## Background
A regional hospital authority buys by public tender about 200 indoor disinfection robots a year. Wards and corridors are treated at night, when few staff are on duty. The robot doses disinfectant on the floor, scrubs, takes the dirty liquid up again and blows a cold mist. Cleaners fill, drain and rinse it; the hospitals' own technicians repair it.

## Goals
- Carry 16 kg of disinfectant; take up at least 10 litres of dirty liquid before emptying.
- Scrub a path at least 450 mm wide and dry all of it.
- Follow dips and rises of 10 mm at work, and cross 5 mm floor joints in transit.
- Travel at 0.8 m/s, and work for 45 minutes on one charge with everything running.
- Brushes and drying unit come off without tools.

## Constraints
- At most 650 mm wide, 900 mm long and 1,200 mm high; it must turn round on the spot in a 1.2 m corridor.
- At most 80 kg dry.
- It holds itself on a 5 degree ramp when power fails. One person can then push it on the level with at most 150 N.
- It stops when its nose touches something at creeping speed, and before stairs at full speed. EN IEC 63327 applies.
- Low parts that stick out behind will be stepped on: 450 N must not bend them.
- Floors are wet, and the liquids are diluted water-based disinfectants. A spill in filling must not reach the electrics.
- It charges at the installed 24 V docks: two contacts, one above the other, 34 mm apart and centred 214 mm above the floor. The robot may stand 35 mm off to either side.
- The tender's price ceiling is €15,000 per robot, without dock.

# The design

## What the numbers ask for
I take 69 kg dry plus 16 kg of liquid: 85 kg, or 834 N, with some 60 % on the driven wheels.

- Ramp: 834 × sin 5° = 73 N; on an 82.5 mm wheel radius that is 6.0 N·m, 3.0 per wheel.
- 5 mm joint: a 75 mm caster under 330 N needs about 190 N of push.
- Stop from 0.8 m/s in 240 mm: 1.3 m/s², 113 N, 4.7 N·m per wheel.

## Where wheels and brushes go

| Question | Taken | Rejected |
|---|---|---|
| Driven wheels | at the rear, one caster in front | at mid-length, beside the brushes: 430 − 45 = 385 mm stays free between the tyres, less than the 450 mm path |
| Brushes | two of 260 mm, side by side | one 450 mm disc ahead of the squeegee's lift pushes the caster about 190 mm forward; with the same nose the turning circle is about 1.4 m |
| Wheel drive | hub motors | 170 mm in-line gear motors reach within 23 mm of the centre line, into the squeegee's yoke and lift plate |
| Large shells | formed sheet | injection: an assumed €60,000 mould over 400 robots adds €150 to each shell |

The axle lies 395 mm behind the caster's swivel. The farthest bumper corner is 531 mm from the turning centre, so the circle is 1,062 mm. The caster's sweep clears the brushes by at least 7 mm.

## Drive that stays put without power
Each hub motor gives 6 N·m, 15 at peak. Two at peak push 364 N, against 190 N for the joint. A spring-applied brake of 8 N·m per wheel covers the ramp's 3.0. A twist-lock knob in the tail draws both brakes open by cable.

The stator sits on a fixed stainless axle, 17 mm at its bearing seats, with a 9 mm bore for the leads. At 300 N and 60 mm the moment is 18 N·m. Counted as only 14 mm round, to allow for its flat, the axle sees 81 MPa, and about 175 when a bump lifts the wheel to its upper stop at some 650 N; 316 yields near 205.

Each arm is pressed on its stop by a spring right above the axle: 79,000 × 3.5⁴ / (8 × 21.5³ × 8) = 18.6 N/mm, times 19 mm, is 354 N. The static wheel load is about 250 N, so the lidar stays level under a full tank. Harder bumps lift the wheel up to 17 mm.

## Tools that float on their rams
Raised tools stand 20 mm off the floor. Each hangs with 32 mm of lost motion on a self-locking 500 N actuator, and a spring presses it down. At full stroke the brushes follow 15 mm down and 17 up; the squeegee, carried on two small castors, 13 down and 19 up.

I estimate 100 to 150 N on the brushes, still to be tested. At 75 N each, friction 0.4 and a mean radius of 108 mm, a brush needs 3.2 N·m; its motor gives 4.5. Magnets hold each brush, so a raised one is pushed off by hand.

The squeegee bar is 560 mm wide against a 524 mm scrubbed path. Two knobs in open slots hold it, so a snagged bar pulls out.

A foot acts 158 mm behind the yoke's swing pin: 450 N gives 71 N·m. There 75 mm of 8 mm 6061-T6 remains beside the hole (797 mm³): 89 MPa against about 276. The arms out to the knobs, 39 mm wide at their root, see about 190 MPa with the foot at the bar's end: 522 N × 152 mm on 413 mm³. The bar overhangs its guide rods by 125 mm. These are 16 mm, against 12 for the brush deck, and so about three times as stiff.

## Liquids above, electrics protected
The disinfectant tank and the recovery tank stand side by side on the upper deck, with their openings under a hinged cap. A drip tray round both openings drains to the floor. A bonded rim 8 mm high makes the upper deck a pan with its own drain; leads pass it through a collar 24 mm high.

The recovery tank is a straight shaft under a clear lid. At 9 kPa the suction holds the lid down with 0.152 × 0.192 m × 9,000 = 263 N, so it needs no latches. A ball float guards the vacuum motor.

For mist, ultrasonic discs stand in a shallow tub that a small pump fills; a nozzle would need a high-pressure pump or a compressor. A blower drives the mist to an outlet at the rear of the cap.

## Materials and processes at 200 a year

| Pieces | Material | Process, and what it asks |
|---|---|---|
| Chassis, caster bracket | S235, 4 mm | laser, brake; inside radii of 4 mm |
| Skirts, decks, trays, cleats | 5052-H32, 2 to 4 mm | laser, some bent or rolled |
| Waist, shells, cap | ABS, 3 mm | vacuum formed; slopes, round edges |
| Tanks | HDPE, 4 mm | rotationally moulded; shallow beads brace the walls |
| Rim, wheel cover, posts | 6061-T6 | turned |
| Arms, squeegee bar | 6061-T6 | milled from plate |
| Blocks, holders, grip, intake duct | PA12 | sintered; no tools |
| Shell blocks | ABS | injection moulded, 1 degree draft |
| Bumper | EPDM | moulded |
| Mist tub, lid, pipes | PP | formed, cut, welded |
| Blades, straps | natural rubber, 304 | cut; straps rolled |

Steel skirts and decks would add about 14 kg (2.7 litres × 5.2 kg/l) and break the 80 kg limit.

Bought: motors, brakes, actuators, brushes, battery, drivers, computer, lidar, pump, valves, blower, vacuum motor.

## Power, stopping and leads
The 24 V, 30 Ah pack holds 720 Wh. Brushes take 240 W, vacuum 250, mist 130, pump, valves and brake coils 55, drive about 100 and electronics 50: 825 W, or 52 minutes.

The stop button and the bumper's switch strip drop one contactor, which cuts drives, tools and mist and lets the brakes fall in. The bumper gives 10 mm after it switches: from 0.2 m/s that asks 2 m/s², 170 N. The brakes' 16 N·m give 194 N and use 8.8 mm, which leaves contactor and brakes only 6 ms to fall in. The controller therefore limits creeping speed to 0.1 m/s, where braking takes 2.2 mm and leaves 78 ms, or 4.3 mm and 57 ms if wet tyres grip at only 0.2 (100 N on 500 N); the last approach to an obstacle takes twice as long. Floor sensors look 540 mm ahead of the caster.

Two brass strips, 96 mm long, meet the dock. Wheel leads run through the axles, and moving tools have slack loops. Feed hoses climb at the back, away from the main trunk of leads in front.

## Building and opening it
1. Posts, actuators, caster and the arms with their wheels go on the chassis, then drivers, lidar, brush deck and squeegee lift.
2. The upper deck comes on six posts with the waist hung under it; the battery slides in from the right.
3. Trays, tanks, middle deck, vacuum and mist units follow, then the top deck.
4. Shells, cap, skirts and squeegee close it.

Covers go on last, so they come off with the tanks full. The front skirt gives the fuses, the hatch the pump and valves. Drain hoses unclip at the back.

## Check against the brief
- **16 kg of disinfectant:** not yet sure. The tank holds 16 litres below its neck, and the neck adds about 0.25 before the level hose overflows, 16.25 in all. A tank 20 mm shorter would lose 1.74 × 2.98 × 0.2 dm, or 1.0 litre, and miss the 16 kg. Moulding scatter can eat up that 0.25, so the first tank's volume must be measured; each 0.05 litre short asks for 1 mm more height.
- **Dirty liquid:** met, 12 litres against 10 (2.86 dm² × 4.38 dm up to the high switch, less beads and corners). That is less than a full charge of disinfectant, so a long scrub stops for emptying.
- **450 mm path:** to be tested. It is 524 mm overall, but a 4 mm gap between the brushes closes only if the bristles splay.
- **Drying:** to be tested on straight runs. The squeegee swings only 4 degrees each way, so a tight turn on wet floor would leave a wet strip, on which someone can slip. Before such a turn the controller therefore stops dosing, raises the brushes and, once they are off the floor, runs 0.6 m straight: the rear blade lies 388 + 175 = 563 mm behind the brushes' front edge, so it has then passed the last wet floor. That costs time, and the turning place needs a straight pass of its own. Whether the soaked brushes still drip during the turn is to be tested.
- **10 mm dips and rises:** met by the brushes, 15 down and 17 up; missed by the squeegee on a short rise. With the wheels on top and its castors 237 mm behind still on the level, these must drop 10 × (365 + 237) / 365 = 16.5 mm, against 13; its ram needs more stroke and lost motion. **5 mm joints:** the motors suffice, but the tyres need a grip of 0.38 (190 N on 500 N). At the 0.2 counted above for wet tyres, a robot that starts against a joint is stuck: grippier tyres or a run-up must be worked out, then tested on wet floors. A larger caster alone won't do, as the driven wheels themselves need a grip of about 0.36 to climb the joint (28 / 77.5 mm).
- **0.8 m/s:** 0.81 by calculation (560°/s × 82.5 mm); with 1 % to spare, the motors' speed on a low battery has to be confirmed. **45 minutes:** 52 calculated; to be tested.
- **Tool-free removal:** met; a raised brush drops 16 mm off its hub, within its 20 mm lift, and the squeegee hangs on two hand knobs and an unclamped hose.
- **Size:** met; within 582 wide over the squeegee's whole swing, 765 long, 1,072 high (limits 650, 900 and 1,200). **Turning:** met, 1,062 mm in 1,200.
- **80 kg dry:** to be weighed. The program estimates 60 kg; my sum of the parts is near 69.
- **Ramp:** the brakes suffice, 8 N·m against 3.0 per wheel; the tyres need a grip of 0.15 (73 N on 500 N), and more with the nose downhill, as load shifts to the caster; to be tested wet. **Pushing:** tools left down drag 150 × 0.4 + 66 × 0.5 = 93 N, rolling adds about 17; to be tested.
- **Contact stop:** from the creeping speed of 0.1 m/s to be tested with wet tyres; from 0.2 m/s it would be missed, as 6 ms is too short for contactor and brakes. **Stairs, EN IEC 63327:** to be tested.
- **450 N foot:** the yoke holds by calculation. A foot on one castor arm alone gives 450 N × 43 mm on 107 mm³, or 181 MPa, close to the 205 at which 304 yields; the whole load path is to be tested.
- **Spills:** to be tested. **Mist:** to be tested. **Disinfectants:** resistance isn't shown; the squeegee bar is bare 6061, so the buyer must name the agents, and it may need anodising.
- **Dock:** met in height and width; strips at 197 and 231 mm height reach 48 mm to each side. They lie 21 mm behind the bumper's nose, so the reach of the dock's contacts is to be tested.
- **Price:** to be costed; served by formed shells, laser-cut sheet, sintered small parts and bought drives.

Two more loose ends remain, and the model solves neither. The contactor's space suits the bare part, not its fuse box; a larger place among the drivers and leads has to be worked out. The signal lamp has an outline of its own that no catalogue lamp will match; a light board and a cover have to be designed for it.

The slow creep and the dry turns are settings of the controller and have no shape in the model below. No robot is released without them, because someone could be hurt.

design.py (build123d, millimetres) builds the pieces and their assembly, and ends with product, the parts list, where each made piece names the folder of its shop programs. Its other words: bodies: what moves as one, the first standing still; joins: how the copies of a body hold; joints: a tree, each at 0 in the pose drawn; stops: copies that meet at the end of a range; rolls: how it runs on the floor; springs: their two ends; cables: drawn only; order: each copy with the way it comes from, and how far; show: about six seconds of the product at work; along: threaded on before the wire is fixed; carries: the load of its use; yearly: how many are made in a year; spec: the ratings, loads, sizes and flows of such a product; drives: what moves each axis; tools: tool points with their payload. Part 1 of 7:

FILE: design.py
"""Indoor disinfection robot: doses, scrubs and dries the floor, and blows a cold mist. The front is -y."""
import math
from functools import cache

from build123d import *


UP, DOWN, FRONT, REAR, LEFT, RIGHT = (0, 0, 1), (0, 0, -1), (0, -1, 0), (0, 1, 0), (-1, 0, 0), (1, 0, 0)
SIDES = (-1, 1)
ON, UNDER = (Align.CENTER, Align.CENTER, Align.MIN), (Align.CENTER, Align.CENTER, Align.MAX)
PITCH = {3: 0.5, 4: 0.7, 5: 0.8, 6: 1, 8: 1.25}
CLEAR = {3: 3.4, 4: 4.5, 5: 5.5, 6: 6.6, 8: 9}
DOWEL_SEAT = {3: 2.99, 6: 5.98}  # stock undersize reamers: a press fit for dowels ISO 2338 m6

# Base skirts
HALF, NOSE, TAIL = 250, -275, 275
FRONT_R = 95
REAR_R = 140
SEAM_Y, SEAM = TAIL - REAR_R, 1
SKIRT_T, SKIRT_LOW, SKIRT_TOP = 2, 70, 314.5
BRUSH_NOTCH = [(-140, SKIRT_LOW - 20), (-130, 118), (20, 118), (32, SKIRT_LOW - 20)]
WHEEL_ARCH = [(112, SKIRT_LOW - 20), (112, 118), (172, 182), (300, 182), (300, SKIRT_LOW - 20)]
ARCH_END, TAIL_NOTCH_W, TAIL_NOTCH_Z = 63, 110, 120
SKIRT_SCREW_X, SKIRT_SCREW_Y, SKIRT_SCREW_Z = 112, 100, (140, 190)
TAIL_SCREW_X, TAIL_SONAR_X, TAIL_SONAR_Z = 80, 80, 282
WAIST_SCREW_Y, WAIST_SCREW_Z = (-36, 119), 304
SONAR_D, SONAR_PITCH, SONAR_X, SONAR_Y, SONAR_Z = 22, 27, 119, (-134, 100), 270
STRIP_L, STRIP_W, STRIP_END, STRIP_CROWN, STRIP_Z, STRIP_SCREWS = 96, 12, 6, 10, (197, 231), 50
INSULATOR_T, SLEEVE_D, BACKING_T, STRIP_THREAD, STRIP_SPACER_D, STRIP_WASHER_T = 2, 10, 3, 5.2, 7, 0.8
STRIP_SPACER_L = INSULATOR_T + SKIRT_T + BACKING_T
BUMPER_OUT, BUMPER_H, BUMPER_END = 33, 30, -120
CARRIER_T, CARRIER_H, CARRIER_END, CARRIER_SCREW_X, CARRIER_SCREW_Y = 4, 24, -142, 70, -160
# The switch strip lies on the metal carrier. A sponge core passes a touch on to it, some 30 N within 3 mm, and then gives 10 more: the stop from 0.1 m/s.
SWITCH_STRIP, BUMPER_CORE, CORE_UP = (CARRIER_T, 10, 21), (10, 27, 21), 2  # from, to, height
BUMPER_RELIEF = (6.5, 19, 27)  # the roof is thin here, so that the nose swings in
EDGE_LEAD_D, EDGE_LEAD_Z = 7, SKIRT_LOW + 13
ISOLATOR_AT, ISOLATOR_HOLE = (176, -66, 250), 58  # its knob lies behind a hole in the right side
RELEASE_AT, RELEASE_HOLE, RELEASE_KNOB_D, RELEASE_L, RELEASE_PULL = (80, 165), 34, 30, 80, 25  # x and z of the knob in the tail that frees both brakes
HOSE_GUIDE_Z, HOSE_GUIDE = 290, (32, 22)  # bore and reach; it keeps the suction hose against the tail, between the sonars
HOSE_BOW, HOSE_BOW_Z = 108, (335, 570, 805)  # the slack of that hose, above its guide: reach to the rear; start, crown, end

# Chassis
CHASSIS_T, CHASSIS_TOP = 4, 207
CHASSIS_LOW = CHASSIS_TOP - CHASSIS_T
FLANGE_LOW, APRON_LOW, SIDE_APRON_LOW, FRONT_FLANGE_W, REAR_FLANGE_W, SIDE_FLANGE = 128, 73, 88, 260, 190, (-176, 112)
SIDE_WINDOW, REAR_WINDOW, WINDOW_Z = (-125, 70), 110, (146, 182)  # they lighten the flanges
BATTERY_WINDOW = (176, 120)  # it lightens the plate; the battery's case closes it
POST_D, POSTS = 20, [(s * x, y) for s in SIDES for x, y in ((115, -115), (170, 25), (160, 222))]  # the battery slides out between the rear two
WAY_D, WHEEL_WAYS, CLIFF_WAY_X, HOSE_WAY = 20, [(-90, 22), (-62, 22)], 100, (124, 234)
CASTER_Y, CASTER_TURN = -203, 130
CASTER_D, CASTER_W, CASTER_H, CASTER_TRAIL, CASTER_PLATE, CASTER_HOLES = 75, 25, 100, 30, (77, 67, 2.5), (61.5, 51.5)
CASTER_HAT, CASTER_HAT_SCREWS = (106, 80, 26), (140, 54)  # width, length, foot
CLIFF_X, CLIFF_Y, CLIFF, CLIFF_SCREW_PITCH = 170, -227, (26, 20, 22), 36
# Two floor sensors look through the lidar slot at the wheels' tracks, 540 ahead of the caster; the robot stops from 0.8 m/s in 240.
# Two more look past the squeegee, 240 behind the wheels. The cliff sensors guard the caster while the robot turns on the spot.
FLOOR_SENSOR, FLOOR_SENSOR_SEAT, BEAM_ANGLE, BEAM_TOE, BEAM_SLOT = (12, 40), 10, 36, 16, (26, 14)
FRONT_BEAM, REAR_BEAM = (90, -228), (92, 230)  # x and y in the upper deck, x and z in the rear skirt

# Drive wheels and suspension
WHEEL_D, TRACK, AXLE_Y = 165, 430, 192
AXLE_Z = WHEEL_D / 2
RIM_D, RIM_HALF, RIM_BORE, RIM_FLOOR, RIM_LIP, HUB_D, HUB_OUT = 140, 22.5, 124, 16.5, 20, 70, 32
BEARING_ID, BEARING_OD, BEARING_W = 17, 35, 10  # 6003
COVER_T, COVER_IN, COVER_OUT, COVER_BOSS_D, COVER_PCD, COVER_PILOT_L, COVER_COLLAR = 4, -17, -36, 46, 132, 4.5, -15.5
O_RING, O_RING_GROOVE, O_RING_AT = (121, 1.5), (121.6, 2.1), 0.8 - RIM_HALF  # bore and cord; diameter and width
SEAL_OD, SEAL_W = 30, 7
AXLE_IN, AXLE_COLLAR, AXLE_SHOULDER, AXLE_BORE, AXLE_FLAT, LEAD_HOLE_AT, LEAD_HOLE_D, BOOT_GRIP, BOOT_L = -81, 22, 25, 9, 7, -12.4, 7, 7, 12
ENCODER_T, ENCODER_PCD, ENCODER_RING, ENCODER_GAP = 1.6, 33, (58, 5.5), 0.6  # ring: diameter, thickness; the head reads its face across the gap
BRAKE_D, BRAKE_W, BRAKE_SCREW, BRAKE_FLATS, BRAKE_DISC = 94, 20, 22, 41, (79, -34, 3.2)  # disc: diameter, place, thickness
BRAKE_LEVER = (BRAKE_D / 2 + 10, 17)  # height and offset of the two seats for a release cable
STATOR_D, STATOR_FROM, STATOR_W, MAGNET_ID, MAGNET_FROM, MAGNET_W = 111, -8, 20, 112, -9, 22
ARM_X, ARM_T, PIVOT_Y, PIVOT_Z, STOP_UP, SEAT_Z = 154.5, 25, 96, 140, 35, 130
PIN_D, STOP_HOLE, BUSH_OD, BUSH_FLANGE, CHEEK_GAP = 10, 16, 12, 1, 27.4
ARM_SWING = math.degrees((STOP_HOLE - PIN_D) / STOP_UP)  # the springs hold the arms on their stops under a full tank, so the lidar stays level
CHEEK_W, CHEEK_FOOT, CHEEK_SCREWS, CAP_SCREWS, AXLE_CAP, CAP_DRAW = 60, 32, (22, 18), 36, (54, 23.8, 8), 0.2
SPRING_OD, SPRING_WIRE, SPRING_COILS, SPRING_FREE, GUIDE_D, GUIDE_L, GUIDE_SEAT = 25, 3.5, 10, 86, 16, 21, 3
SPRING_FITTED = CHASSIS_LOW - SEAT_Z - 2 * GUIDE_SEAT

# The two lifts
# Bristles and blades meet the floor after LIFT. Each tool hangs on its ram with FLOAT of lost motion, and a spring presses it down:
# at full stroke it follows the floor 15 down and 17 up, the brushes with 100 to 150 N and the squeegee with 47 to 66 N, weight included.
LIFT, STROKE, FLOAT = 20, 35, 32
FLOAT_SPRING_L, RAM_SLEEVE, RAM_FLANGE, RAM_WASHER_T = 60, (12, 16), (25, 3), 1.6  # sleeve: in the plate, and in the spring
BRUSH_SPRING, SQUEEGEE_SPRING = (22, 1.8, 9, 84), (20, 1.4, 10, 76)  # outside, wire, coils, free length
LIFT_Z, PLATE_T = 96, 4
RAM_END = LIFT_Z + PLATE_T + FLOAT_SPRING_L + RAM_FLANGE[1]
BRUSH_Y, SQUEEGEE_LIFT_Y = -45, 238
LIFTS_Y = (BRUSH_Y, SQUEEGEE_LIFT_Y)
ROD_D, ROD_L, ROD_X, ROD_CHROME = 12, 150, 60, 0.01
BALL_BUSH_D, BALL_BUSH_L, BALL_BUSH_HOLES = 21, 57, 32  # LMH12L
SQUEEGEE_ROD_D, SQUEEGEE_ROD_X = 16, 56  # the squeegee overhangs its guides, so they are a size larger
SQUEEGEE_BUSH_D, SQUEEGEE_BUSH_L, SQUEEGEE_BUSH_FLANGE, SQUEEGEE_BUSH_HOLES = 28, 70, (34, 48), (22, 31)  # LMH16L
RAM_D, ACTUATOR_D, ACTUATOR_H, ACTUATOR_HOLES, MOUNT_T = 16, 36, 128, (42, 32), 6

# Brushes
BRUSH_X, BRUSH_PLATE_R, BLOCK_D, BLOCK_LOW, BLOCK_TOP, BRISTLE_D = 132, 114, 228, 62, 84, 260  # plate and blocks pass between the front skirt's legs
GEARBOX_D, GEARMOTOR_L, MOTOR_PCD, MOTOR_PILOT, SHAFT_D, SHAFT_L = 62, 170, 48, 36, 12, 26
BRUSH_HUB_D, BRUSH_HUB_FLANGE, BRUSH_HUB_T, BRUSH_HUB_L, BRUSH_PCD, SET_SCREW_DOWN = 30, 70, 7, 13, 54, 5
DRIVE_PIN, HUB_MAGNET, CLUTCH = (6, 16), (10, 5), (76, 2)  # pushed down at its rim, a raised brush drops off its hub and slides out
NOZZLE_R, BARB_D, BARB_L, BARB_SEAT = 62, 8, 20, 10
DRAIN_D, DRAIN_SEAT, DRAIN_WAY_D = 14, 16, 26

# Squeegee
SWING_Y, SWING_STOP_Y, SWING, SWING_BUSH_D, SWING_HEAD, PAD_T, YOKE_T = 205, 160, 4, 14, 4, 2, 8
YOKE_ROOT = 96
SWING_HOLE = round(SWING_BUSH_D + 2 * (SWING_Y - SWING_STOP_Y) * math.radians(SWING), 1)
KNOB_X, KNOB_Y, KNOB_Z = 212, 335, 94
BAR_HALF, BAR_LOW, BAR_T, BAR_BEND_R = 280, 35, 20, 300
YOKE_Z = BAR_LOW + BAR_T
ROCKER_W, ROCKER_H, ROCKER_Y, ROLL_Z, ROLL_TAB, ROLL_BUSH = 40, 30, (135, 263), 79, (30, 12, 3), (12, 18, 2.5, 7.4)  # tab: width, reach, gap; bush: journal, flange, its thickness, length; 1 of end play in all
ROCKER_LOW = YOKE_Z + YOKE_T + PAD_T
ROLL = math.degrees(math.atan((LIFT_Z - ROCKER_LOW - ROCKER_H) / (ROCKER_W / 2)))  # then the rocker's edge meets the lift plate
ROLLER_AT, ROLLER_D, ROLLER_W, ROLLER_UP, ROLLER_POST = (253, 329), 60, 12, 9, 23
BAR_EDGES = {-1: (346, 5.5), 1: (388, 11.5)}  # front and rear: apex y and sweep
BLADE_T, STRAP_T, STRAP_H, STRAP_SCREWS = 3, 1.5, 18, {-1: (60, 150, 240), 1: (80, 170, 272)}
SPIGOT_Y, SPIGOT_D, SPIGOT_BORE, SPIGOT_UP, SPACER_D = 363, 25, 21, 30, 18
# Two castors carry the bar, so that the blades are laid over by BLADE_SET and wipe at about 45 degrees; the nuts on their stems take up 3 of wear.
# Stepped on while raised, the tail sinks on its springs and lands on them at about 450 N; the yoke yields at 1300.
GAUGE_AT, GAUGE_WHEEL, GAUGE_H, GAUGE_TRAIL, GAUGE_STEM, BLADE_SET = (85, 415), (40, 16), 52, 14, 25, 2
GAUGE_ARM, GAUGE_SEAT, GAUGE_SCREWS = (40, 343, 372, 14), 84, (22, 354)  # arm: width, toe, riser, reach past the stem
GAUGE_TOP = LIFT + BLADE_SET + GAUGE_H

# Power and lidar
BATTERY, BATTERY_Y, BATTERY_SCREWS, BATTERY_FOOT = (370, 150, 86), 132, (412, 90), 6  # 8 x 5 standing cells 32700, low enough to pass under the waist
DRIVER, DRIVER_AT, DRIVER_SCREWS = (96, 64, 34), (150, -180), 108
CONTACTOR, CONTACTOR_Y, FUSE, FUSE_Y, CHARGE_FUSE_X, SMALL_SCREWS = (48, 40, 50), -125, (48, 24, 26), 14, 84, 60
ISOLATOR, ISOLATOR_KNOB, ISOLATOR_SCREWS, ISOLATOR_BRACKET = (50, 50, 36), (42, 12, 20), 62, (80, 40, 26)  # bracket: width, foot, its screws' reach
SKIRT_SOCKET, SKIRT_SOCKET_Y, SKIRT_SOCKET_SCREWS = (42, 28, 22), -205, 54
LIDAR_Y, LIDAR_W, LIDAR_LOW, LIDAR_BASE_H, LIDAR_HEAD_D, LIDAR_HEAD_H = -210, 50, 288, 38, 40, 37
LIDAR_HOLES, LIDAR_HAT, LIDAR_HAT_SCREWS = 36, (76, 50, 20), (96, 20)

# Waist
WALL, TRIM_GAP, GLUE = 3, 0.25, 0.2  # formed shells: wall, room at a trimmed edge, glue line on the free side
WAIST_LOW, LEDGE_Z, WAIST_TOP, SLOT_END, COVE_R, LIP_R, WAIST_DRAFT = 315, 323, 367, 22, 35, 6, 3
ISLAND = (190, -180, 400, 110, 200, 60)  # half width, front, bow, corner, back, rear corner
CORNER_SONAR_D, CORNER_SONAR_PITCH, CORNER_SONAR_Z, CORNER_SONAR_TURN = 16, 21, 341, 22
HANGER, HANGER_Y = (18, 24, 18), 52  # length, height, reach; three hang the waist from the upper deck

# Body
BODY_LOW, BODY_TOP, LEAN_IN, SIDE_DRAFT, TRIM = WAIST_TOP + PLATE_T, 965, 28, 1.2, 15
BODY_FOOT = (HALF, -258, 600, 135, TAIL, REAR_R)  # half width, front, bow, corner, back, rear corner
BODY_RIM = (HALF - LEAN_IN, -248, 245, 150, TAIL - LEAN_IN, REAR_R - LEAN_IN)
LEAN = math.degrees(math.atan(LEAN_IN / (BODY_TOP - BODY_LOW)))
GRIP_SCOOP = (-280, 448, 54, 420, 150)  # axis y and z, radius, radius along, half length
CAP_SCOOP = (-256, 971, 64, 1300, 200)
SCOOP_EDGE_R = 8
GRIP_HALF, GRIP_ENDS, GRIP_MIDDLE, GRIP_T = 119, (459, 487), (451, 502), 2.5
GRIP_BACK = 5.5  # it thickens into the recess
CAMERA_Z, CAMERA, BEZEL, BEZEL_OUT, CAMERA_SCREWS = 706, (84, 20, 24), (102, 32), 6, 45
CAMERA_SLOT = (90, 26)
EYE_Z, EYE, EYE_FACE_Y = 946, (58, 22), -202
EYE_SLOT = (EYE[0] + 2 * GLUE, EYE[1] + 2 * GLUE)
LAMP, LAMP_T, LAMP_RIM = [(-62, 720), (0, 688), (112, 866)], 9, 7
LAMP_LEAD = (10, 744)
HATCH, HATCH_Z, HATCH_WAY, HATCH_SCREWS, HATCH_T, SPEAKER_DOWN = (214, 208), 532, (196, 164), (130, 186), 2, 52
HATCH_SLOTS_UP, HATCH_MAT = 32, (180, 88, 5)
STOP_AT, KEY_AT, PANEL_HOLE, HOSE_HOLE = (-45, 816), (-45, 748), 22.3, 28
BLOCK, BLOCK_SCREW, BLOCK_Y = (28, 36, 24, 3), 19, (-25, 85)  # reach, length, height, foot
FOOT_BLOCK, FOOT_BLOCK_Y, FOOT_SCREW_IN = (36, 24, 20), 85, 13  # length, height, reach
CLEAT, CLEAT_HOLE_UP, CLEAT_SCREWS, REAR_CLEAT_X = (38, 20, 28), 19, (19, 31), 40  # foot, width, height

# Cap
CAP_FOOT = (HALF - LEAN_IN, -222, 500, 145, TAIL - LEAN_IN, REAR_R - LEAN_IN)
CAP_SLOPE, CAP_CROWN, CAP_CROWN_Y, CAP_CROWN_R, CAP_EDGE_R = 28, 1072, -50, 1100, 14
SHOULDER_Z, SHOULDER_Y, STEP_SLOPE, STEP_R = 1012, 150, 52, 25
HINGE_X, HINGE, HINGE_KNUCKLE, HINGE_HOLES, CAP_OPEN = 70, (60, 30, 7), 16, (36, 18), 100
HINGE_BRACKET_W, HINGE_FOOT, HINGE_FOOT_SCREWS, CLINCH_HOLE, HATCH_BACKING = 80, 52, (50, 22), 8.75, (148, 16)
OUTLET_Y, DUCT_D, DUCT_BORE, DUCT_TOP, DUCT_SEAL_T, DUCT_SQUEEZE = 188, 45, 40, 998, 6, 1.8

# Inside the body
MID_Z, TOP_Z, PROFILE = 715, 935, 20
MID_TOP, DECK_TOP = MID_Z + PLATE_T, TOP_Z + PLATE_T
LOWER_UPRIGHTS = [(s * 200, y) for s in SIDES for y in (-95, 125)]
UPPER_UPRIGHTS = [(s * x, y) for s in SIDES for x, y in ((160, -139), (180, 152))]
TANK_PAD, TANK_PAD_R, TANK_PADS_Y, CUSHION_T, CUSHION_GAP, CUSHIONS_Y = (120, 25, 12), 5, ((-80, 25, 130), (-68, 40)), 8, 5.5, (69, 135)
TANK_X, TANK_Y, TANK_W, TANK_L, TANK_R, TANK_WALL = 95, 25, 182, 306, 25, 4
# The recovery tank is one straight shaft, open over its whole section: with the lid off, basket and float lie at hand, and walls and floor in view.
RECOVERY_AT, RECOVERY, RECOVERY_R, RECOVERY_TOP = (88, -14), (160, 200), 30, 975
RECOVERY_LID_T, RECOVERY_LID_OUT, LID_RING_W, LID_SQUEEZE = 6, 8, 10, 1  # the suction draws the lid onto its gasket
BEAD_R, BEAD_DEPTH, BEAD_EDGE_R, TANK_BEADS, RECOVERY_BEADS = 30, 5, 7, (533,), (490, 575, 660, 765)  # shallow enough to wipe; they brace the walls against 9 kPa
TANK_LOW, TANK_TOP = BODY_LOW + TANK_PAD[2], MID_Z - CUSHION_GAP
TANK_BACK, RECOVERY_BACK = TANK_Y + TANK_L / 2, RECOVERY_AT[1] + RECOVERY[1] / 2
NECK, NECK_TOP, STRAINER_T = (-62, 84), 985, 1.5  # y and diameter
OUTFLOW_D, OUTFLOW_L, OUTFLOW_Z, OUTFLOW_IN, OUTFLOW_BEAD = 32, 34, TANK_LOW + 15, 38, (1, 5)  # the moulded spigot, whose bore lies lower than the tank's floor; bead: height, from the end
DRAIN_HOSE_D, SIGHT_HOSE_D, SUCTION_HOSE_D, HOSE_END_OUT, CUFF_D, CUFF_SOCKET, CLIP_OUT = 38, 30, 30, 16, 44, (-30, -8), 30
SIGHT_AT, DRAIN_AT, SPOUT_UP = (-TANK_X, 748), (32, 890), 28  # the drain hose hangs on the corner, by angle and height; an overfilled tank runs out of the sight tube, below the mist tub's lid
DRIP_TRAY, DRIP_TRAY_Y, DRIP_FLANGE, TRAY_DRAIN_AT = (364, 228, 20), RECOVERY_AT[1], 4, (-158, -42)
# A bonded rim makes the upper deck a pan under tanks, pump and valves, which drains to the floor. The cables' way lies outside it, in a collar three times as high.
DAM, DAM_W, DAM_H, DAM_R, DAM_RECESS = (221, -129.5, 255), 6, 8, 120, (58, 232)  # half width, front, back; the recess passes the rear cleats
COLLAR_H, COLLAR_WALL, GLAND_H = 24, 2.5, 12
FLOAT_CAGE, FLOAT_BALL_D, FLOAT_IN, FLOAT_DOWN, FLOAT_STUB, BASKET = (56, 74), 44, 38, 26, 24, (70, 90)
STANDPIPE_Y, PORT_D, LOW_PORT_Z, LOW_PORT_D, HIGH_PORT_Z, HIGH_PORT_D = 32, 32, 425, 16, 645, 32
LOW_PORT_OFF, TOP_PORT_Z, SUCTION_X, SUCTION_PIPE, SUCTION_END, SUCTION_TILT = -33, 906, 57, 82, 276, 15
LEVEL_Z, RECOVERY_LEVEL_Z, LEVEL_D, HIGH_LEVEL_Y = (448, 600), (448, 825), 12, 20
SEAL_WALL, SEAL_SQUEEZE, SEAL_LIP, SEAL_FLANGE = 2.5, 0.5, 2, 1.5  # the rubber grommet round each fitting below the liquid
TRAY_T, TRAY_FOOT, TRAY_GAP = 4, 28, 2
TRAYS = {-1: (TANK_Y - TANK_L / 2 - TRAY_GAP, 260, 110, 70), 1: (TANK_BACK + TRAY_GAP, 146, 52, 25)}  # back face y, width, lower and upper screws' x
COMPUTER, COMPUTER_AT, COMPUTER_SCREWS = (120, 110, 46), (-50, 605), (134, 80)
CONVERTER, CONVERTER_AT, CONVERTER_SCREWS = (56, 70, 26), (82, 605), 82
BOARD, BOARD_AT, STANDOFF_L = (170, 100, 1.6), (0, 470), 8
PUMP, PUMP_AT, PUMP_SCREWS, VALVE, VALVE_AT, VALVE_SCREWS = (48, 104, 44), (-22, 450), 62, (30, 44, 44), (-22, 590), 44
JUNCTION, JUNCTION_AT, JUNCTION_SCREWS = (28, 110, 20), (44, 510), 40
PIPE_OUT, NIPPLE_L, COIL = 32, 12, 26
PIPE_Y = TANK_BACK + TRAY_GAP + TRAY_T + PIPE_OUT
FRONT_WAY, TRUNK_WAY, MID_FRONT, TOP_FRONT = (0, -158, 120, 24), (JUNCTION_AT[0], 224), -163, -160
VACUUM_D, VACUUM_H, VACUUM_PCD, VACUUM_INLET, INLET_STUB, HORN = 128, 124, 144, PORT_D - 2 * SEAL_WALL, 18, (32, 79, 26)  # horn: diameter, reach, from the inlet's face
VACUUM_AT, VACUUM_POST, VACUUM_LUG, ELBOW_R = (102, 152), 135, 4, 20  # it hangs between four posts, inlet up, behind the recovery tank
VACUUM_TOP = MID_TOP + VACUUM_POST + VACUUM_LUG
VENT_AT, VENT_L, FILTER, VENT_SLEEVE = (VACUUM_AT[0], VACUUM_TOP - HORN[2] + 1), 20, (76, 30), (14, 28)  # sleeve: on the horn, and length
# The blower draws from outside through a closed duct, so neither its air nor the tub's vapour passes the electronics.
INTAKE_AT, INTAKE_D, INTAKE_END, INTAKE_RUN, INTAKE_BOX, INTAKE_WALL = (-85, 886), 44, 228, (-141, 915, 50, 30), 24, 1.2  # run: x, z, width, height
INTAKE_EARS, BLOWER_EYE = [(-172, y) for y in (120, 184)], (52, 45)  # eye: diameter, height
TUB_AT, TUB, TUB_FLANGE, TUB_R, TUB_DRAFT, TUB_WALL = (-85, 72), (120, 140, 103), 17, 14, 4, 2.5
TUB_SCREWS, TUB_POST, TUB_POST_HOLE, LID_T, GASKET_T, GASKET_W, MIST_DEPTH = (136, 156), 105, 8.5, 4, 3, 6, 65
LID_Z = MID_TOP + TUB_POST  # the lid seats on its posts and squeezes the gasket by a third
LID_TOP = LID_Z + LID_T
STANDPIPE_D, STANDPIPE_WALL, STANDPIPE_DOWN = 20, 2, 22
BLOWER_Y, BLOWER_WAY, BLOWER_SCREWS, BAFFLE_Y, BAFFLE_H, BAFFLE_TABS, DUCT_KNEE = -42, (44, 26), 104, -24, 12, (12, 72), 25
TOWER_D, TOWER_WALL, TOWER_H, ATOMISER, CLEAT_T = 90, 3, 48, (84, 60, 30), 8  # the fountains rise into the tower, which ends 90 above the liquid
FEED_AT, GLAND_AT, BLOWER_OFF, TUB_DRAIN_Z, ATOMISER_Y = (-48, -14), (48, -14), 16, 22, 20
FEED_WAY, DRAIN_WAY, RETURN_WAY, LEVEL_WAY = (VALVE_AT[0], PIPE_Y + 4), (-200, 46), (-TANK_X, PIPE_Y - 7, 32), (194, 50)
LEAK_WAY, LEAK_OUT = (-DRAIN_WAY[0], DRAIN_WAY[1]), (-DRAIN_WAY[0], 28)  # in the upper deck, and in the chassis ahead of the battery's way out
MIST_BOARD, MIST_BOARD_AT = (150, 56, 1.6), (-72, -134)
ANTENNA_AT, CAP_SWITCH_AT = (22, 124), (0, -143)
PLUG, PLUG_PITCH = (12, 10, 9), 15


# Places and sketches that several pieces use

def spot(point, way, x=None):
    """A place whose z axis points along way."""
    return Location(Plane(origin=point, z_dir=way, x_dir=x or (REAR if abs(Vector(way).normalized().X) > 0.7 else RIGHT)))


def facing(point, way):
    """A place on an upright wall; its y axis points up."""
    return spot(point, way, Vector(UP).cross(Vector(way)))


def grid(dx, dy, x=0, y=0):
    return [(x + i * dx / 2, y + j * dy / 2) for i in (SIDES if dx else (0,)) for j in (SIDES if dy else (0,))]


def circle_of(pcd, count, start=0):
    return [(pcd / 2 * cos(start + 360 * k / count), pcd / 2 * sin(start + 360 * k / count)) for k in range(count)]


def level(points, z, way=UP):
    return [spot((x, y, z), way) for x, y in points]


def sin(degrees):
    return math.sin(math.radians(degrees))


def cos(degrees):
    return math.cos(math.radians(degrees))


def tan(degrees):
    return math.tan(math.radians(degrees))


def drill(places, d, depth=None):
    with Locations(*places):
        Hole(d / 2, depth)


def tap(places, d, depth):
    """Blind threads, with the core hole three pitches deeper."""
    drill(places, d, depth)
    drill(places, round(d - PITCH[d], 1), depth + 3 * PITCH[d])


def rounded(points, radius, plane=Plane.XY):
    with BuildSketch(plane) as shape:
        with BuildLine():
            FilletPolyline(*points, radius=radius, close=True)
        make_face()
    return shape.sketch


def half_section(points):
    """Radii and heights of a round piece, to be revolved about z."""
    with BuildSketch(Plane.XZ) as section:
        with BuildLine():
            Polyline(*points, close=True)
        make_face()
    return section.sketch


def bent(points, t, radius, plane=Plane.XY):
    """The section of a sheet whose middle runs through points, with this inside radius at each corner."""
    points = [Vector(*p) for p in points]
    runs = [(b - a).normalized() for a, b in zip(points, points[1:])]
    across = [Vector(-u.Y, u.X) * t / 2 for u in runs]
    with BuildSketch(plane) as section:
        with BuildLine():
            for side in SIDES:
                pen = points[0] + across[0] * side
                for k, corner in enumerate(points[1:-1]):
                    reach = (radius + t / 2) * tan(runs[k].get_angle(runs[k + 1]) / 2)
                    start = corner - runs[k] * reach + across[k] * side
                    if (start - pen).length > 0.001:
                        Line(pen, start)
                    pen = corner + runs[k + 1] * reach + across[k + 1] * side
                    TangentArc(start, pen, tangent=runs[k])
                if (points[-1] + across[-1] * side - pen).length > 0.001:
                    Line(pen, points[-1] + across[-1] * side)
            Line(points[0] - across[0], points[0] + across[0])
            Line(points[-1] - across[-1], points[-1] + across[-1])
        make_face()
    return section.sketch


def plan(sizes, z, inset=0, draft=SIDE_DRAFT):
    """A level section of the body: bowed front, round corners, sides that narrow toward the front by draft."""
    half, front, bow, corner, back, rear = (v - inset * k for v, k in zip(sizes, (1, -1, 1, 1, 1, 1)))
    out, hub = Vector(cos(draft), -sin(draft)), Vector(half - rear, back - rear)
    turn = math.degrees(math.asin((out.dot(hub) + rear - corner + (front + bow) * sin(draft)) / (bow - corner))) - draft
    ray, eye = Vector(sin(turn), -cos(turn)), Vector(0, front + bow)
    right = [eye + ray * bow, eye + ray * (bow - corner) + out * corner, hub + out * rear, Vector(hub.X, back)]
    left = [Vector(-p.X, p.Y) for p in right]
    with BuildSketch(Plane.XY.offset(z)) as section:
        with BuildLine():
            ThreePointArc(left[0], (0, front), right[0])
            RadiusArc(right[0], right[1], -corner)
            Line(right[1], right[2])
            RadiusArc(right[2], right[3], -rear)
            Line(right[3], left[3])
            RadiusArc(left[3], left[2], -rear)
            Line(left[2], left[1])
            RadiusArc(left[1], left[0], -corner)
        make_face()
    return section.sketch


def base_plan(z, inset=0):
    with BuildSketch(Plane.XY.offset(z)) as section:
        Rectangle(2 * (HALF - inset), TAIL - NOSE - 2 * inset)
        corners = section.vertices().group_by(Axis.Y)
        fillet(corners[0], FRONT_R - inset)
        fillet(section.vertices().group_by(Axis.Y)[-1], REAR_R - inset)
    return section.sketch


def body_at(z):
    return [a + (b - a) * (z - BODY_LOW) / (BODY_TOP - BODY_LOW) for a, b in zip(BODY_FOOT, BODY_RIM)]


def on_side(side, y, z, depth=0):
    """A place on the body's flat side, depth under its face; its x axis points to the rear."""
    sizes = body_at(z)
    x = sizes[0] - sizes[5] + (sizes[5] + (y - SEAM_Y) * sin(SIDE_DRAFT) - depth / cos(LEAN)) / cos(SIDE_DRAFT)
    return spot((side * x, y, z), (side * cos(SIDE_DRAFT), -sin(SIDE_DRAFT), tan(LEAN)), (side * sin(SIDE_DRAFT), cos(SIDE_DRAFT), 0))


def on_back(x, z, depth=0):
    """A place on the body's flat back, depth under its face; its y axis points up."""
    return spot((x, body_at(z)[4] - depth / cos(LEAN), z), (0, 1, tan(LEAN)), LEFT)


def on_corner(angle, z):
    """A place on the body's right rear corner, so far round from the back; its y axis points up."""
    radius = body_at(z)[5]
    return spot((HALF - REAR_R + radius * sin(angle), SEAM_Y + radius * cos(angle), z), (sin(angle), cos(angle), tan(LEAN)), (-cos(angle), sin(angle), 0))


def on_tray(side, x, z, out=0):
    """A place on the open face of the front (-1) or rear (1) tray; its y axis points up."""
    return facing((x, TRAYS[side][0] + side * (TRAY_T + out), z), (0, side, 0))


def on_bar(edge, side, along, out=0):
    """A place on the squeegee's front or rear face."""
    apex, sweep = BAR_EDGES[edge]
    normal = Vector(side * sin(sweep), cos(sweep)) * edge
    return spot(Vector(side * along * cos(sweep), apex - along * sin(sweep), BAR_LOW + BAR_T / 2) + normal * out, normal, UP)


def on_skirt(front_x, side_y, tail_x, heights, out=0):
    return [at for z in heights for s in SIDES for at in (
        *[facing((s * x, NOSE - out, z), FRONT) for x in front_x],
        *[facing((s * (HALF + out), y, z), (s, 0, 0)) for y in side_y],
        *[facing((s * x, TAIL + out, z), REAR) for x in tail_x])]


SKIRT_SCREWS = on_skirt([SKIRT_SCREW_X], [SKIRT_SCREW_Y], [TAIL_SCREW_X], SKIRT_SCREW_Z)
LEDGE_SCREWS = on_skirt([SKIRT_SCREW_X], WAIST_SCREW_Y[:1], [], [WAIST_SCREW_Z])
BAND_SCREWS = on_skirt([], WAIST_SCREW_Y[1:], [TAIL_SCREW_X], [WAIST_SCREW_Z])
WAIST_SCREWS = LEDGE_SCREWS + BAND_SCREWS
HANGERS = [at * Pos(0, 0, -WALL - (WAIST_TOP - WAIST_LOW) * tan(WAIST_DRAFT)) for at in [*on_skirt([], [HANGER_Y], [], [WAIST_TOP]), facing((0, TAIL, WAIST_TOP), REAR)]]
HANGER_INSERT = spot((0, 0, -HANGER[2] / 2), REAR)
HANGER_SCREWS = [at * HANGER_INSERT * Pos(0, 0, PLATE_T) for at in HANGERS]
ISOLATOR_PLACE, RELEASE = facing(ISOLATOR_AT, RIGHT), facing((RELEASE_AT[0], TAIL - SKIRT_T, RELEASE_AT[1]), REAR)
ISOLATOR_FEET = grid(0, ISOLATOR_SCREWS, ISOLATOR_AT[0] + ISOLATOR_BRACKET[2], ISOLATOR_AT[1])
HOSE_GUIDE_AT = facing((0, TAIL, HOSE_GUIDE_Z), REAR)
CARRIER_SCREWS = [at * Rot(180, 0, 0) for at in on_skirt([CARRIER_SCREW_X], [CARRIER_SCREW_Y], [], [SKIRT_LOW + CARRIER_H / 2], -SKIRT_T)]  # from inside, so that skirt and bumper come off as one
SONARS = on_skirt([SONAR_X], SONAR_Y, [], [SONAR_Z], -SKIRT_T)
TAIL_SONARS = on_skirt([], [], [TAIL_SONAR_X], [TAIL_SONAR_Z], -SKIRT_T)
FRONT_BEAMS = [spot((s * FRONT_BEAM[0], FRONT_BEAM[1], BODY_LOW), UP, (s * sin(BEAM_TOE), -cos(BEAM_TOE), 0)) for s in SIDES]
REAR_BEAMS = [spot((s * REAR_BEAM[0], TAIL - SKIRT_T, REAR_BEAM[1]), FRONT, (s * sin(BEAM_TOE), 0, -cos(BEAM_TOE))) for s in SIDES]
BEAM = spot((0, 0, 0), (-cos(BEAM_ANGLE), 0, sin(BEAM_ANGLE)), REAR)  # in a holder, from the panel back to the sensor
EDGE_LEAD = spot((0, NOSE, EDGE_LEAD_Z), FRONT)
STRIPS = [spot((0, NOSE, z), FRONT) for z in STRIP_Z]
CORNER_SONARS = [spot((s * (HALF - REAR_R + (REAR_R - 6) * cos(CORNER_SONAR_TURN)), SEAM_Y + (REAR_R - 6) * sin(CORNER_SONAR_TURN), CORNER_SONAR_Z),
                      (s * cos(CORNER_SONAR_TURN), sin(CORNER_SONAR_TURN), 0), UP) for s in SIDES]
WHEELS = [spot((s * TRACK / 2, AXLE_Y, AXLE_Z), (s, 0, 0), UP) for s in SIDES]
CHEEKS = [Location((s * ARM_X + k * CHEEK_GAP / 2, PIVOT_Y, PIVOT_Z), (0, 0, 90 - 90 * k)) for s in SIDES for k in SIDES]
CHEEK_HOLES = [p for s in SIDES for k in (-1, 0, 1) for p in grid(CHEEK_GAP + 2 * CHEEK_SCREWS[0], 0, s * ARM_X, PIVOT_Y + k * CHEEK_SCREWS[1])]
SPRING_AXES = grid(2 * ARM_X, 0, 0, AXLE_Y)
RODS = [p for x, y in zip((ROD_X, SQUEEGEE_ROD_X), LIFTS_Y) for p in grid(2 * x, 0, 0, y)]
BUSH_HOLES = [p for rod in RODS[:2] for p in grid(0, BALL_BUSH_HOLES, *rod)] + [p for rod in RODS[2:] for p in grid(*SQUEEGEE_BUSH_HOLES, *rod)]
ACTUATOR_SCREWS = [p for y in LIFTS_Y for p in grid(*ACTUATOR_HOLES, 0, y)]
BRUSHES = grid(2 * BRUSH_X, 0, 0, BRUSH_Y)
NOZZLES = grid(2 * BRUSH_X, 0, 0, BRUSH_Y + NOZZLE_R)
MOTOR_SCREWS = [(x + u, y + v) for x, y in BRUSHES for u, v in circle_of(MOTOR_PCD, 4, 45)]
DRIVERS = grid(2 * DRIVER_AT[0], 0, 0, DRIVER_AT[1])
UNIT_SCREWS = [p for at in DRIVERS for p in grid(DRIVER_SCREWS, 0, *at)] + [p for at in ((0, CONTACTOR_Y), (0, FUSE_Y), (CHARGE_FUSE_X, FUSE_Y)) for p in grid(SMALL_SCREWS, 0, *at)]
SOCKET_SCREWS = grid(SKIRT_SOCKET_SCREWS, 0, 0, SKIRT_SOCKET_Y)
CLIFFS, CLIFF_WAYS, HOSE_WAYS = grid(2 * CLIFF_X, 0, 0, CLIFF_Y), grid(2 * CLIFF_WAY_X, 0, 0, CLIFF_Y), grid(2 * HOSE_WAY[0], 0, 0, HOSE_WAY[1])
CHASSIS_WAYS = WHEEL_WAYS + CLIFF_WAYS + HOSE_WAYS
CLIFF_SCREWS = [p for at in CLIFFS for p in grid(CLIFF_SCREW_PITCH, 0, *at)]
KNOBS = grid(2 * KNOB_X, 0, 0, KNOB_Y)
ROLLERS = grid(2 * ROLLER_AT[0], 0, 0, ROLLER_AT[1])
GAUGES = grid(2 * GAUGE_AT[0], 0, 0, GAUGE_AT[1])
GAUGE_FEET = [p for x, _ in GAUGES for p in grid(GAUGE_SCREWS[0], 0, x, GAUGE_SCREWS[1])]
SWING_PINS = [(0, SWING_Y), (0, SWING_STOP_Y)]
ROCKER_ENDS = [spot((0, y, ROLL_Z), way) for y, way in zip(ROCKER_Y, (FRONT, REAR))]
ENCODER_SCREWS, ENCODER_PIN, BRAKE_SCREWS = grid(0, ENCODER_PCD), (-ENCODER_PCD / 2, 0), grid(0, 2 * BRAKE_SCREW, BRAKE_SCREW)
DRIVE_PINS, HUB_MAGNETS = circle_of(BRUSH_PCD, 3, 60), circle_of(BRUSH_PCD, 3)
TANKS, FILLER = [(-TANK_X, TANK_Y), RECOVERY_AT], (-TANK_X, NECK[0])
BLOCKS = [Location((on_side(s, y, DECK_TOP, WALL + GLUE).position.X, y, DECK_TOP), (0, 0, 90 + s * (90 - SIDE_DRAFT))) for s in SIDES for y in BLOCK_Y]
BLOCK_SCREWS = [at * Pos(BLOCK_SCREW, 0, BLOCK[3]) for at in BLOCKS]
FOOT_BLOCKS = [on_side(s, FOOT_BLOCK_Y, BODY_LOW + CLEAT_HOLE_UP + FOOT_SCREW_IN * sin(LEAN), WALL + GLUE) for s in SIDES]
FOOT_INSERT = spot((FOOT_BLOCK[0] / 2, 0, -FOOT_SCREW_IN), RIGHT)
SIDE_CLEATS = [Location((*list((at * FOOT_INSERT).position)[:2], BODY_LOW), (0, 0, 90 - s * SIDE_DRAFT)) for at, s in zip(FOOT_BLOCKS, SIDES)]
REAR_CLEATS = [Location(on_back(s * REAR_CLEAT_X, BODY_LOW, WALL).position, (0, 0, -90)) for s in SIDES]
CLEAT_FEET = [at * Pos(x, 0, PLATE_T) for at in SIDE_CLEATS + REAR_CLEATS for x in CLEAT_SCREWS]
REAR_FOOT_SCREWS = [on_back(s * REAR_CLEAT_X, BODY_LOW + CLEAT_HOLE_UP, WALL) * Pos(0, 0, WALL) for s in SIDES]
HOSE_CLIPS = [on_back(*SIGHT_AT), on_corner(*DRAIN_AT)]
TRAY_SCREWS = [[p for s, tray in TRAYS.items() for p in grid(2 * tray[k], 0, 0, tray[0] + s * (TRAY_FOOT - 9))] for k in (2, 3)]
VACUUM_SCREWS = [(VACUUM_AT[0] + x, VACUUM_AT[1] + y) for x, y in circle_of(VACUUM_PCD, 4, 45)]
BOARD_HOLES = grid(BOARD[0] - 10, BOARD[1] - 10) + grid(0, 54)
MIST_BOARD_HOLES = grid(MIST_BOARD[0] - 10, MIST_BOARD[1] - 10) + grid(0, MIST_BOARD[1] - 10)
BOARD_POSTS = [on_tray(-1, *BOARD_AT) * Pos(p) for p in BOARD_HOLES]
MIST_BOARD_POSTS = [Pos(*MIST_BOARD_AT, MID_TOP) * Pos(p) for p in MIST_BOARD_HOLES]
DUCT_AT, TOWER_TOP = (0, ATOMISER_Y), LID_TOP + TOWER_H
KNEES = Vector(TUB_AT[0], TUB_AT[1] + ATOMISER_Y, TOWER_TOP + LID_T + DUCT_KNEE), Vector(0, OUTLET_Y, TOP_Z - DUCT_KNEE)
SLANT = KNEES[1] - KNEES[0]
MITRE = SLANT.get_angle(Vector(UP)) / 2
DUCT_PIPES = {"Duct foot": (LID_T + DUCT_KNEE, 0, -MITRE), "Duct slant": (SLANT.length, MITRE, MITRE), "Duct riser": (DUCT_TOP - KNEES[1].Z, -MITRE, 0)}  # length and the mitres at both ends
CAMERA_AT = spot((0, body_at(CAMERA_Z)[1] - BEZEL_OUT, CAMERA_Z), FRONT)
HINGE_BEND = CAP_SLOPE - LEAN
HINGE_AXIS = Vector(0, TAIL - LEAN_IN, BODY_TOP) + Vector(0, cos((CAP_SLOPE + LEAN) / 2), sin((CAP_SLOPE + LEAN) / 2)) * (HINGE_KNUCKLE / 2 / cos(HINGE_BEND / 2))
FIXED_LEAVES, MOVING_LEAVES = ([spot(HINGE_AXIS + Vector(s * HINGE_X, 0, 0), (0, cos(a), sin(a)), LEFT) for s in SIDES] for a in (LEAN, CAP_SLOPE))
FIXED_LEAF_SCREWS, MOVING_LEAF_SCREWS = ([at * Pos(x, y, HINGE[2] - HINGE_KNUCKLE / 2) for at in leaves for x, y in grid(HINGE_HOLES[0], 0, 0, k * HINGE_HOLES[1])]
                                         for leaves, k in ((FIXED_LEAVES, -1), (MOVING_LEAVES, 1)))
HINGE_NUTS = [at * spot((0, 0, -HINGE[2] - WALL - PLATE_T), DOWN) for at in FIXED_LEAF_SCREWS + MOVING_LEAF_SCREWS]
HINGE_FOOT_Y = on_back(0, TOP_Z - PLATE_T / 2, WALL + PLATE_T / 2).position.Y
HINGE_FOOT_HOLES = [p for s in SIDES for p in grid(HINGE_FOOT_SCREWS[0], 0, s * HINGE_X, HINGE_FOOT_Y - HINGE_FOOT_SCREWS[1])]
HATCH_HOLES = [on_back(0, HATCH_Z) * Pos(x, y, HATCH_T) for x, y in grid(*HATCH_SCREWS)]


def sockets(sizes, way, **places):
    """Named sockets on one face of a boxed unit: across and height on a side, x and y on the top."""
    if way == UP:
        return {label: Pos(x, y, sizes[2]) for label, (x, y) in places.items()}
    return {label: facing((way[0] * sizes[0] / 2 if way[0] else across, way[1] * sizes[1] / 2 if way[1] else across, z), way) for label, (across, z) in places.items()}


# Where the leads plug in, in each unit's own coordinates
JUNCTION_LEADS = ("recovery_low", "tank_low", "pump", "recovery_high", "tank_high", "diverter", "return_valve")
SOCKETS = {
    "Battery": sockets(BATTERY, FRONT, plus=(-12, 60), minus=(-36, 60), data=(46, 72), charge_plus=(CHARGE_FUSE_X + 12, 60), charge_minus=(-38, 17)),
    "Fuse holder": sockets(FUSE, UP, battery=(-12, 0), load=(12, 0)),
    "Charge fuse": sockets(FUSE, UP, strip=(-12, 0), battery=(12, 0)),
    "Isolator": sockets(ISOLATOR, REAR, fuse=(12, 20), load=(-12, 20)),
    "Skirt socket": sockets(SKIRT_SOCKET, FRONT, plus_strip=(14, 12), minus_strip=(-14, 12), edge=(0, 12)) | sockets(SKIRT_SOCKET, REAR, plus=(14, 12), minus=(-14, 12)) | sockets(SKIRT_SOCKET, UP, board=(-13, 0)),
    "Sonar": {way: spot((way * (SONAR_PITCH + SONAR_D + 6) / 2, 0, -7), (way, 0, 0)) for way in SIDES},
    "Wheel brake": {"coil": spot((BRAKE_D / 2, 0, BRAKE_W / 2), RIGHT)},
    "Contactor": sockets(CONTACTOR, UP, plus=(16, 10), minus=(-16, 10), logic=(0, -10)) | sockets(CONTACTOR, FRONT, vacuum=(0, 33), mist=(16, 33))
    | sockets(CONTACTOR, LEFT, wheels=(-11, 30)) | sockets(CONTACTOR, RIGHT, brushes=(-11, 30)),
    "Wheel driver": sockets(DRIVER, RIGHT, power=(15, 21)) | sockets(DRIVER, UP, can=(36, 20), right=(10, 20), left=(-10, 20), right_brake=(10, 2), left_brake=(-10, 2), enable=(-30, 20)),
    "Brush driver": sockets(DRIVER, LEFT, power=(15, 21)) | sockets(DRIVER, UP, can=(-36, 20), left=(-10, 20), right=(6, 20), brush_lift=(22, 20), squeegee_lift=(38, 20)),
    "Lift actuator": {"motor": facing((ACTUATOR_D / 2, 0, 66), RIGHT)},
    "Brush motor": {"motor": Pos(0, 0, GEARMOTOR_L)},
    "Cliff sensor": sockets(CLIFF, REAR, signal=(0, 14)),
    "Lidar": {"data": facing((-12, LIDAR_W / 2 - 1, 12), REAR)},
    "Computer": sockets(COMPUTER, FRONT, board=(0, 14), lidar=(38, 29)) | sockets(COMPUTER, RIGHT, power=(5, 14)) | sockets(COMPUTER, LEFT, speaker=(0, 14))
    | sockets(COMPUTER, REAR, depth=(30, 33), top=(12, 33), antenna=(-6, 33)),
    "Converter": sockets(CONVERTER, FRONT, board=(-16, 14)) | sockets(CONVERTER, LEFT, computer=(5, 14)),
    "Junction box": sockets(JUNCTION, REAR, trunk=(0, 13))
    | sockets(JUNCTION, UP, **{label: (0, (k - 3) * PLUG_PITCH) for k, label in enumerate(JUNCTION_LEADS)}),
    "Pump": sockets(PUMP, UP, motor=(0, 42)),
    "Diverter valve": sockets(VALVE, UP, coil=(0, -5)),
    "Return valve": {"coil": Pos(0, -COIL / 2 - 3, PIPE_Y - TANK_BACK + COIL / 2)},
    "Vacuum motor": {"power": facing((38, 0, 100), RIGHT), "enable": facing((38, 0, 75), RIGHT)},
    "Mist blower": {"motor": facing((BLOWER_OFF + BLOWER_WAY[0] / 2 + 2, 9, 20), RIGHT)}}

# The boards' connectors: x, y and the way that their mouths face
CONTROL_HEADERS = {label: (13 * (k - 4), -BOARD[1] / 2, FRONT) for k, label in enumerate(
    ("left_sonars", "left_cliff", "wheels", "edge", "supply", "battery", "brushes", "right_cliff", "right_sonars"))}
CONTROL_HEADERS |= {label: (x, BOARD[1] / 2, REAR) for label, x in (("computer", COMPUTER_AT[0]), ("key", 14), ("stop", 27), ("mist", 40), ("cap", 52), ("converter", 66))}
CONTROL_HEADERS |= {f"{hand}_{label}": (way[0] * BOARD[0] / 2, y, way) for hand, way in (("left", LEFT), ("right", RIGHT)) for label, y in (("lamp", 20), ("floor", -20))}
PEG_HOLES = [(x, y - 4.65 * way[1]) for x, y, way in (CONTROL_HEADERS["supply"], CONTROL_HEADERS["converter"])]  # Micro-Fit 43045-0400
MIST_HEADERS = {label: (x, y, UP) for label, x, y in (("can", -58, -22), ("supply", -38, -21), ("trunk", -50, 20), ("blower", -29, 22), ("atomiser", -14, 21), ("vacuum", 12, 22))}

# Outer pieces

def skirt_cuts():
    """What both skirts lose, seen from the side: the brush notch and the wheel arch."""
    with BuildPart() as cuts:
        for side in SIDES:
            for notch, radius in ((BRUSH_NOTCH, 28), (WHEEL_ARCH, 30)):
                extrude(rounded(notch, radius, Plane.YZ.offset(side * (HALF - REAR_R))), amount=HALF, dir=(side, 0, 0))
        with BuildSketch():  # the arch ends square to the corner
            Polygon(*[(s * (HALF - REAR_R + r * cos(ARCH_END)), SEAM_Y + r * sin(ARCH_END)) for s, r in ((-1, 0), (1, 0), (1, HALF), (-1, HALF))], align=None)
        extrude(amount=SKIRT_TOP, mode=Mode.SUBTRACT)
    return cuts.part


def beam_slot(inset, depth):
    """The slot in a panel that locates a floor sensor's holder."""
    with BuildPart() as slot:
        with BuildSketch(), Locations((2, 0)):
            SlotOverall(BEAM_SLOT[0] - 2 * inset, BEAM_SLOT[1] - 2 * inset)
        extrude(amount=-depth)
    return slot.part


@cache
def make_sensor_holder():
    d, length = FLOOR_SENSOR
    with BuildPart() as holder:
        with Locations(BEAM):
            Cylinder(d / 2 + 3, FLOOR_SENSOR_SEAT + 20, align=ON)
        split(bisect_by=Plane.XY)
        with BuildSketch(), Locations((-2, 0)):
            RectangleRounded(BEAM_SLOT[0] + 10, BEAM_SLOT[1] + 6, 4)
        extrude(amount=3)
        add(beam_slot(0.25, SKIRT_T))
        with Locations(BEAM * Pos(0, 0, FLOOR_SENSOR_SEAT)):
            Cylinder(d / 2 + 0.15, length, align=ON, mode=Mode.SUBTRACT)
            Cylinder(d / 2 - 2, length, align=UNDER, mode=Mode.SUBTRACT)
    return holder.part


@cache
def make_front_skirt():
    x, y, end = HALF - SKIRT_T / 2, NOSE + SKIRT_T / 2, SEAM_Y - SEAM
    with BuildPart() as skirt:
        extrude(bent([(-x, end), (-x, y), (x, y), (x, end)], SKIRT_T, FRONT_R - SKIRT_T, Plane.XY.offset(SKIRT_LOW)), amount=SKIRT_TOP - SKIRT_LOW, dir=UP)
        add(skirt_cuts(), mode=Mode.SUBTRACT)
        drill(SKIRT_SCREWS + WAIST_SCREWS + CARRIER_SCREWS, CLEAR[4], 10)
        drill([at * Pos(p) for at in SONARS for p in grid(SONAR_PITCH, 0)], SONAR_D + 0.4, 10)
        drill([at * Pos(p) for at in STRIPS for p in grid(STRIP_SCREWS, 0)], SLEEVE_D + 0.5, 10)
        drill([EDGE_LEAD], EDGE_LEAD_D, 10)  # the safety edge's lead
        drill([facing((HALF, *ISOLATOR_AT[1:]), RIGHT)], ISOLATOR_HOLE, 10)
    return skirt.part


@cache
def make_rear_skirt():
    x, y = HALF - SKIRT_T / 2, TAIL - SKIRT_T / 2
    with BuildPart() as skirt:
        extrude(bent([(-x, SEAM_Y), (-x, y), (x, y), (x, SEAM_Y)], SKIRT_T, REAR_R - SKIRT_T, Plane.XY.offset(SKIRT_LOW)), amount=SKIRT_TOP - SKIRT_LOW, dir=UP)
        add(skirt_cuts(), mode=Mode.SUBTRACT)
        with BuildSketch(Plane(spot((0, TAIL, SKIRT_LOW), REAR))):  # for the squeegee's yoke
            RectangleRounded(TAIL_NOTCH_W, 2 * (TAIL_NOTCH_Z - SKIRT_LOW), 8)
        extrude(amount=10, both=True, mode=Mode.SUBTRACT)
        drill(SKIRT_SCREWS + WAIST_SCREWS, CLEAR[4], 10)
        drill([at * Pos(p) for at in TAIL_SONARS for p in grid(SONAR_PITCH, 0)], SONAR_D + 0.4, 10)
        add([at * beam_slot(0, 2 * SKIRT_T) for at in REAR_BEAMS], mode=Mode.SUBTRACT)
        drill([RELEASE], RELEASE_HOLE, 10)  # it passes over the knob
        drill([HOSE_GUIDE_AT], CLEAR[4], 10)
    return skirt.part


def round_the_nose(near, far, end, height):
    """A band that follows the front skirt, from near to far outside it."""
    out = (near + far) / 2
    with BuildPart() as band:
        section = bent([(-HALF - out, end), (-HALF - out, NOSE - out), (HALF + out, NOSE - out), (HALF + out, end)], far - near, FRONT_R + near, Plane.XY.offset(SKIRT_LOW))
        extrude(section, amount=height, dir=UP)
    return band.part


@cache
def bumper_body():
    with BuildPart() as body:
        add(round_the_nose(0, BUMPER_OUT, BUMPER_END, BUMPER_H))
        fillet(body.edges().filter_by(Axis.Z).group_by(Axis.Y)[-1].filter_by(lambda e: abs(e.center().X) > HALF + 1), 24)
        nose = body.edges().filter_by(lambda e: abs(e.center().Y - NOSE + BUMPER_OUT) < 0.1).filter_by(Axis.X)
        fillet(nose, 13)
    return body.part


@cache
def make_bumper():
    with BuildPart() as bumper:
        add(bumper_body())
        add(round_the_nose(-1, BUMPER_CORE[1], CARRIER_END + 1, CARRIER_H), mode=Mode.SUBTRACT)
        add(round_the_nose(*BUMPER_RELIEF[:2], CARRIER_END + 1, BUMPER_RELIEF[2]), mode=Mode.SUBTRACT)
    return bumper.part


@cache
def make_bumper_carrier():
    with BuildPart() as carrier:
        add(round_the_nose(0, CARRIER_T, CARRIER_END, CARRIER_H))
        drill(CARRIER_SCREWS, 4, 12)
        drill([EDGE_LEAD], EDGE_LEAD_D, 10)
    return carrier.part


def strip_profile(length, end, crown):
    with BuildSketch(Plane.XZ) as profile:
        with BuildLine():
            Polyline((-length / 2, end), (-length / 2, 0), (length / 2, 0), (length / 2, end))
            ThreePointArc((length / 2, end), (0, crown), (-length / 2, end))
        make_face()
    return profile.sketch


@cache
def make_charging_strip():
    with BuildPart() as strip:
        extrude(strip_profile(STRIP_L, STRIP_END, STRIP_CROWN), amount=STRIP_W / 2, both=True)
        tap(grid(STRIP_SCREWS, 0), 4, STRIP_THREAD)
    return strip.part
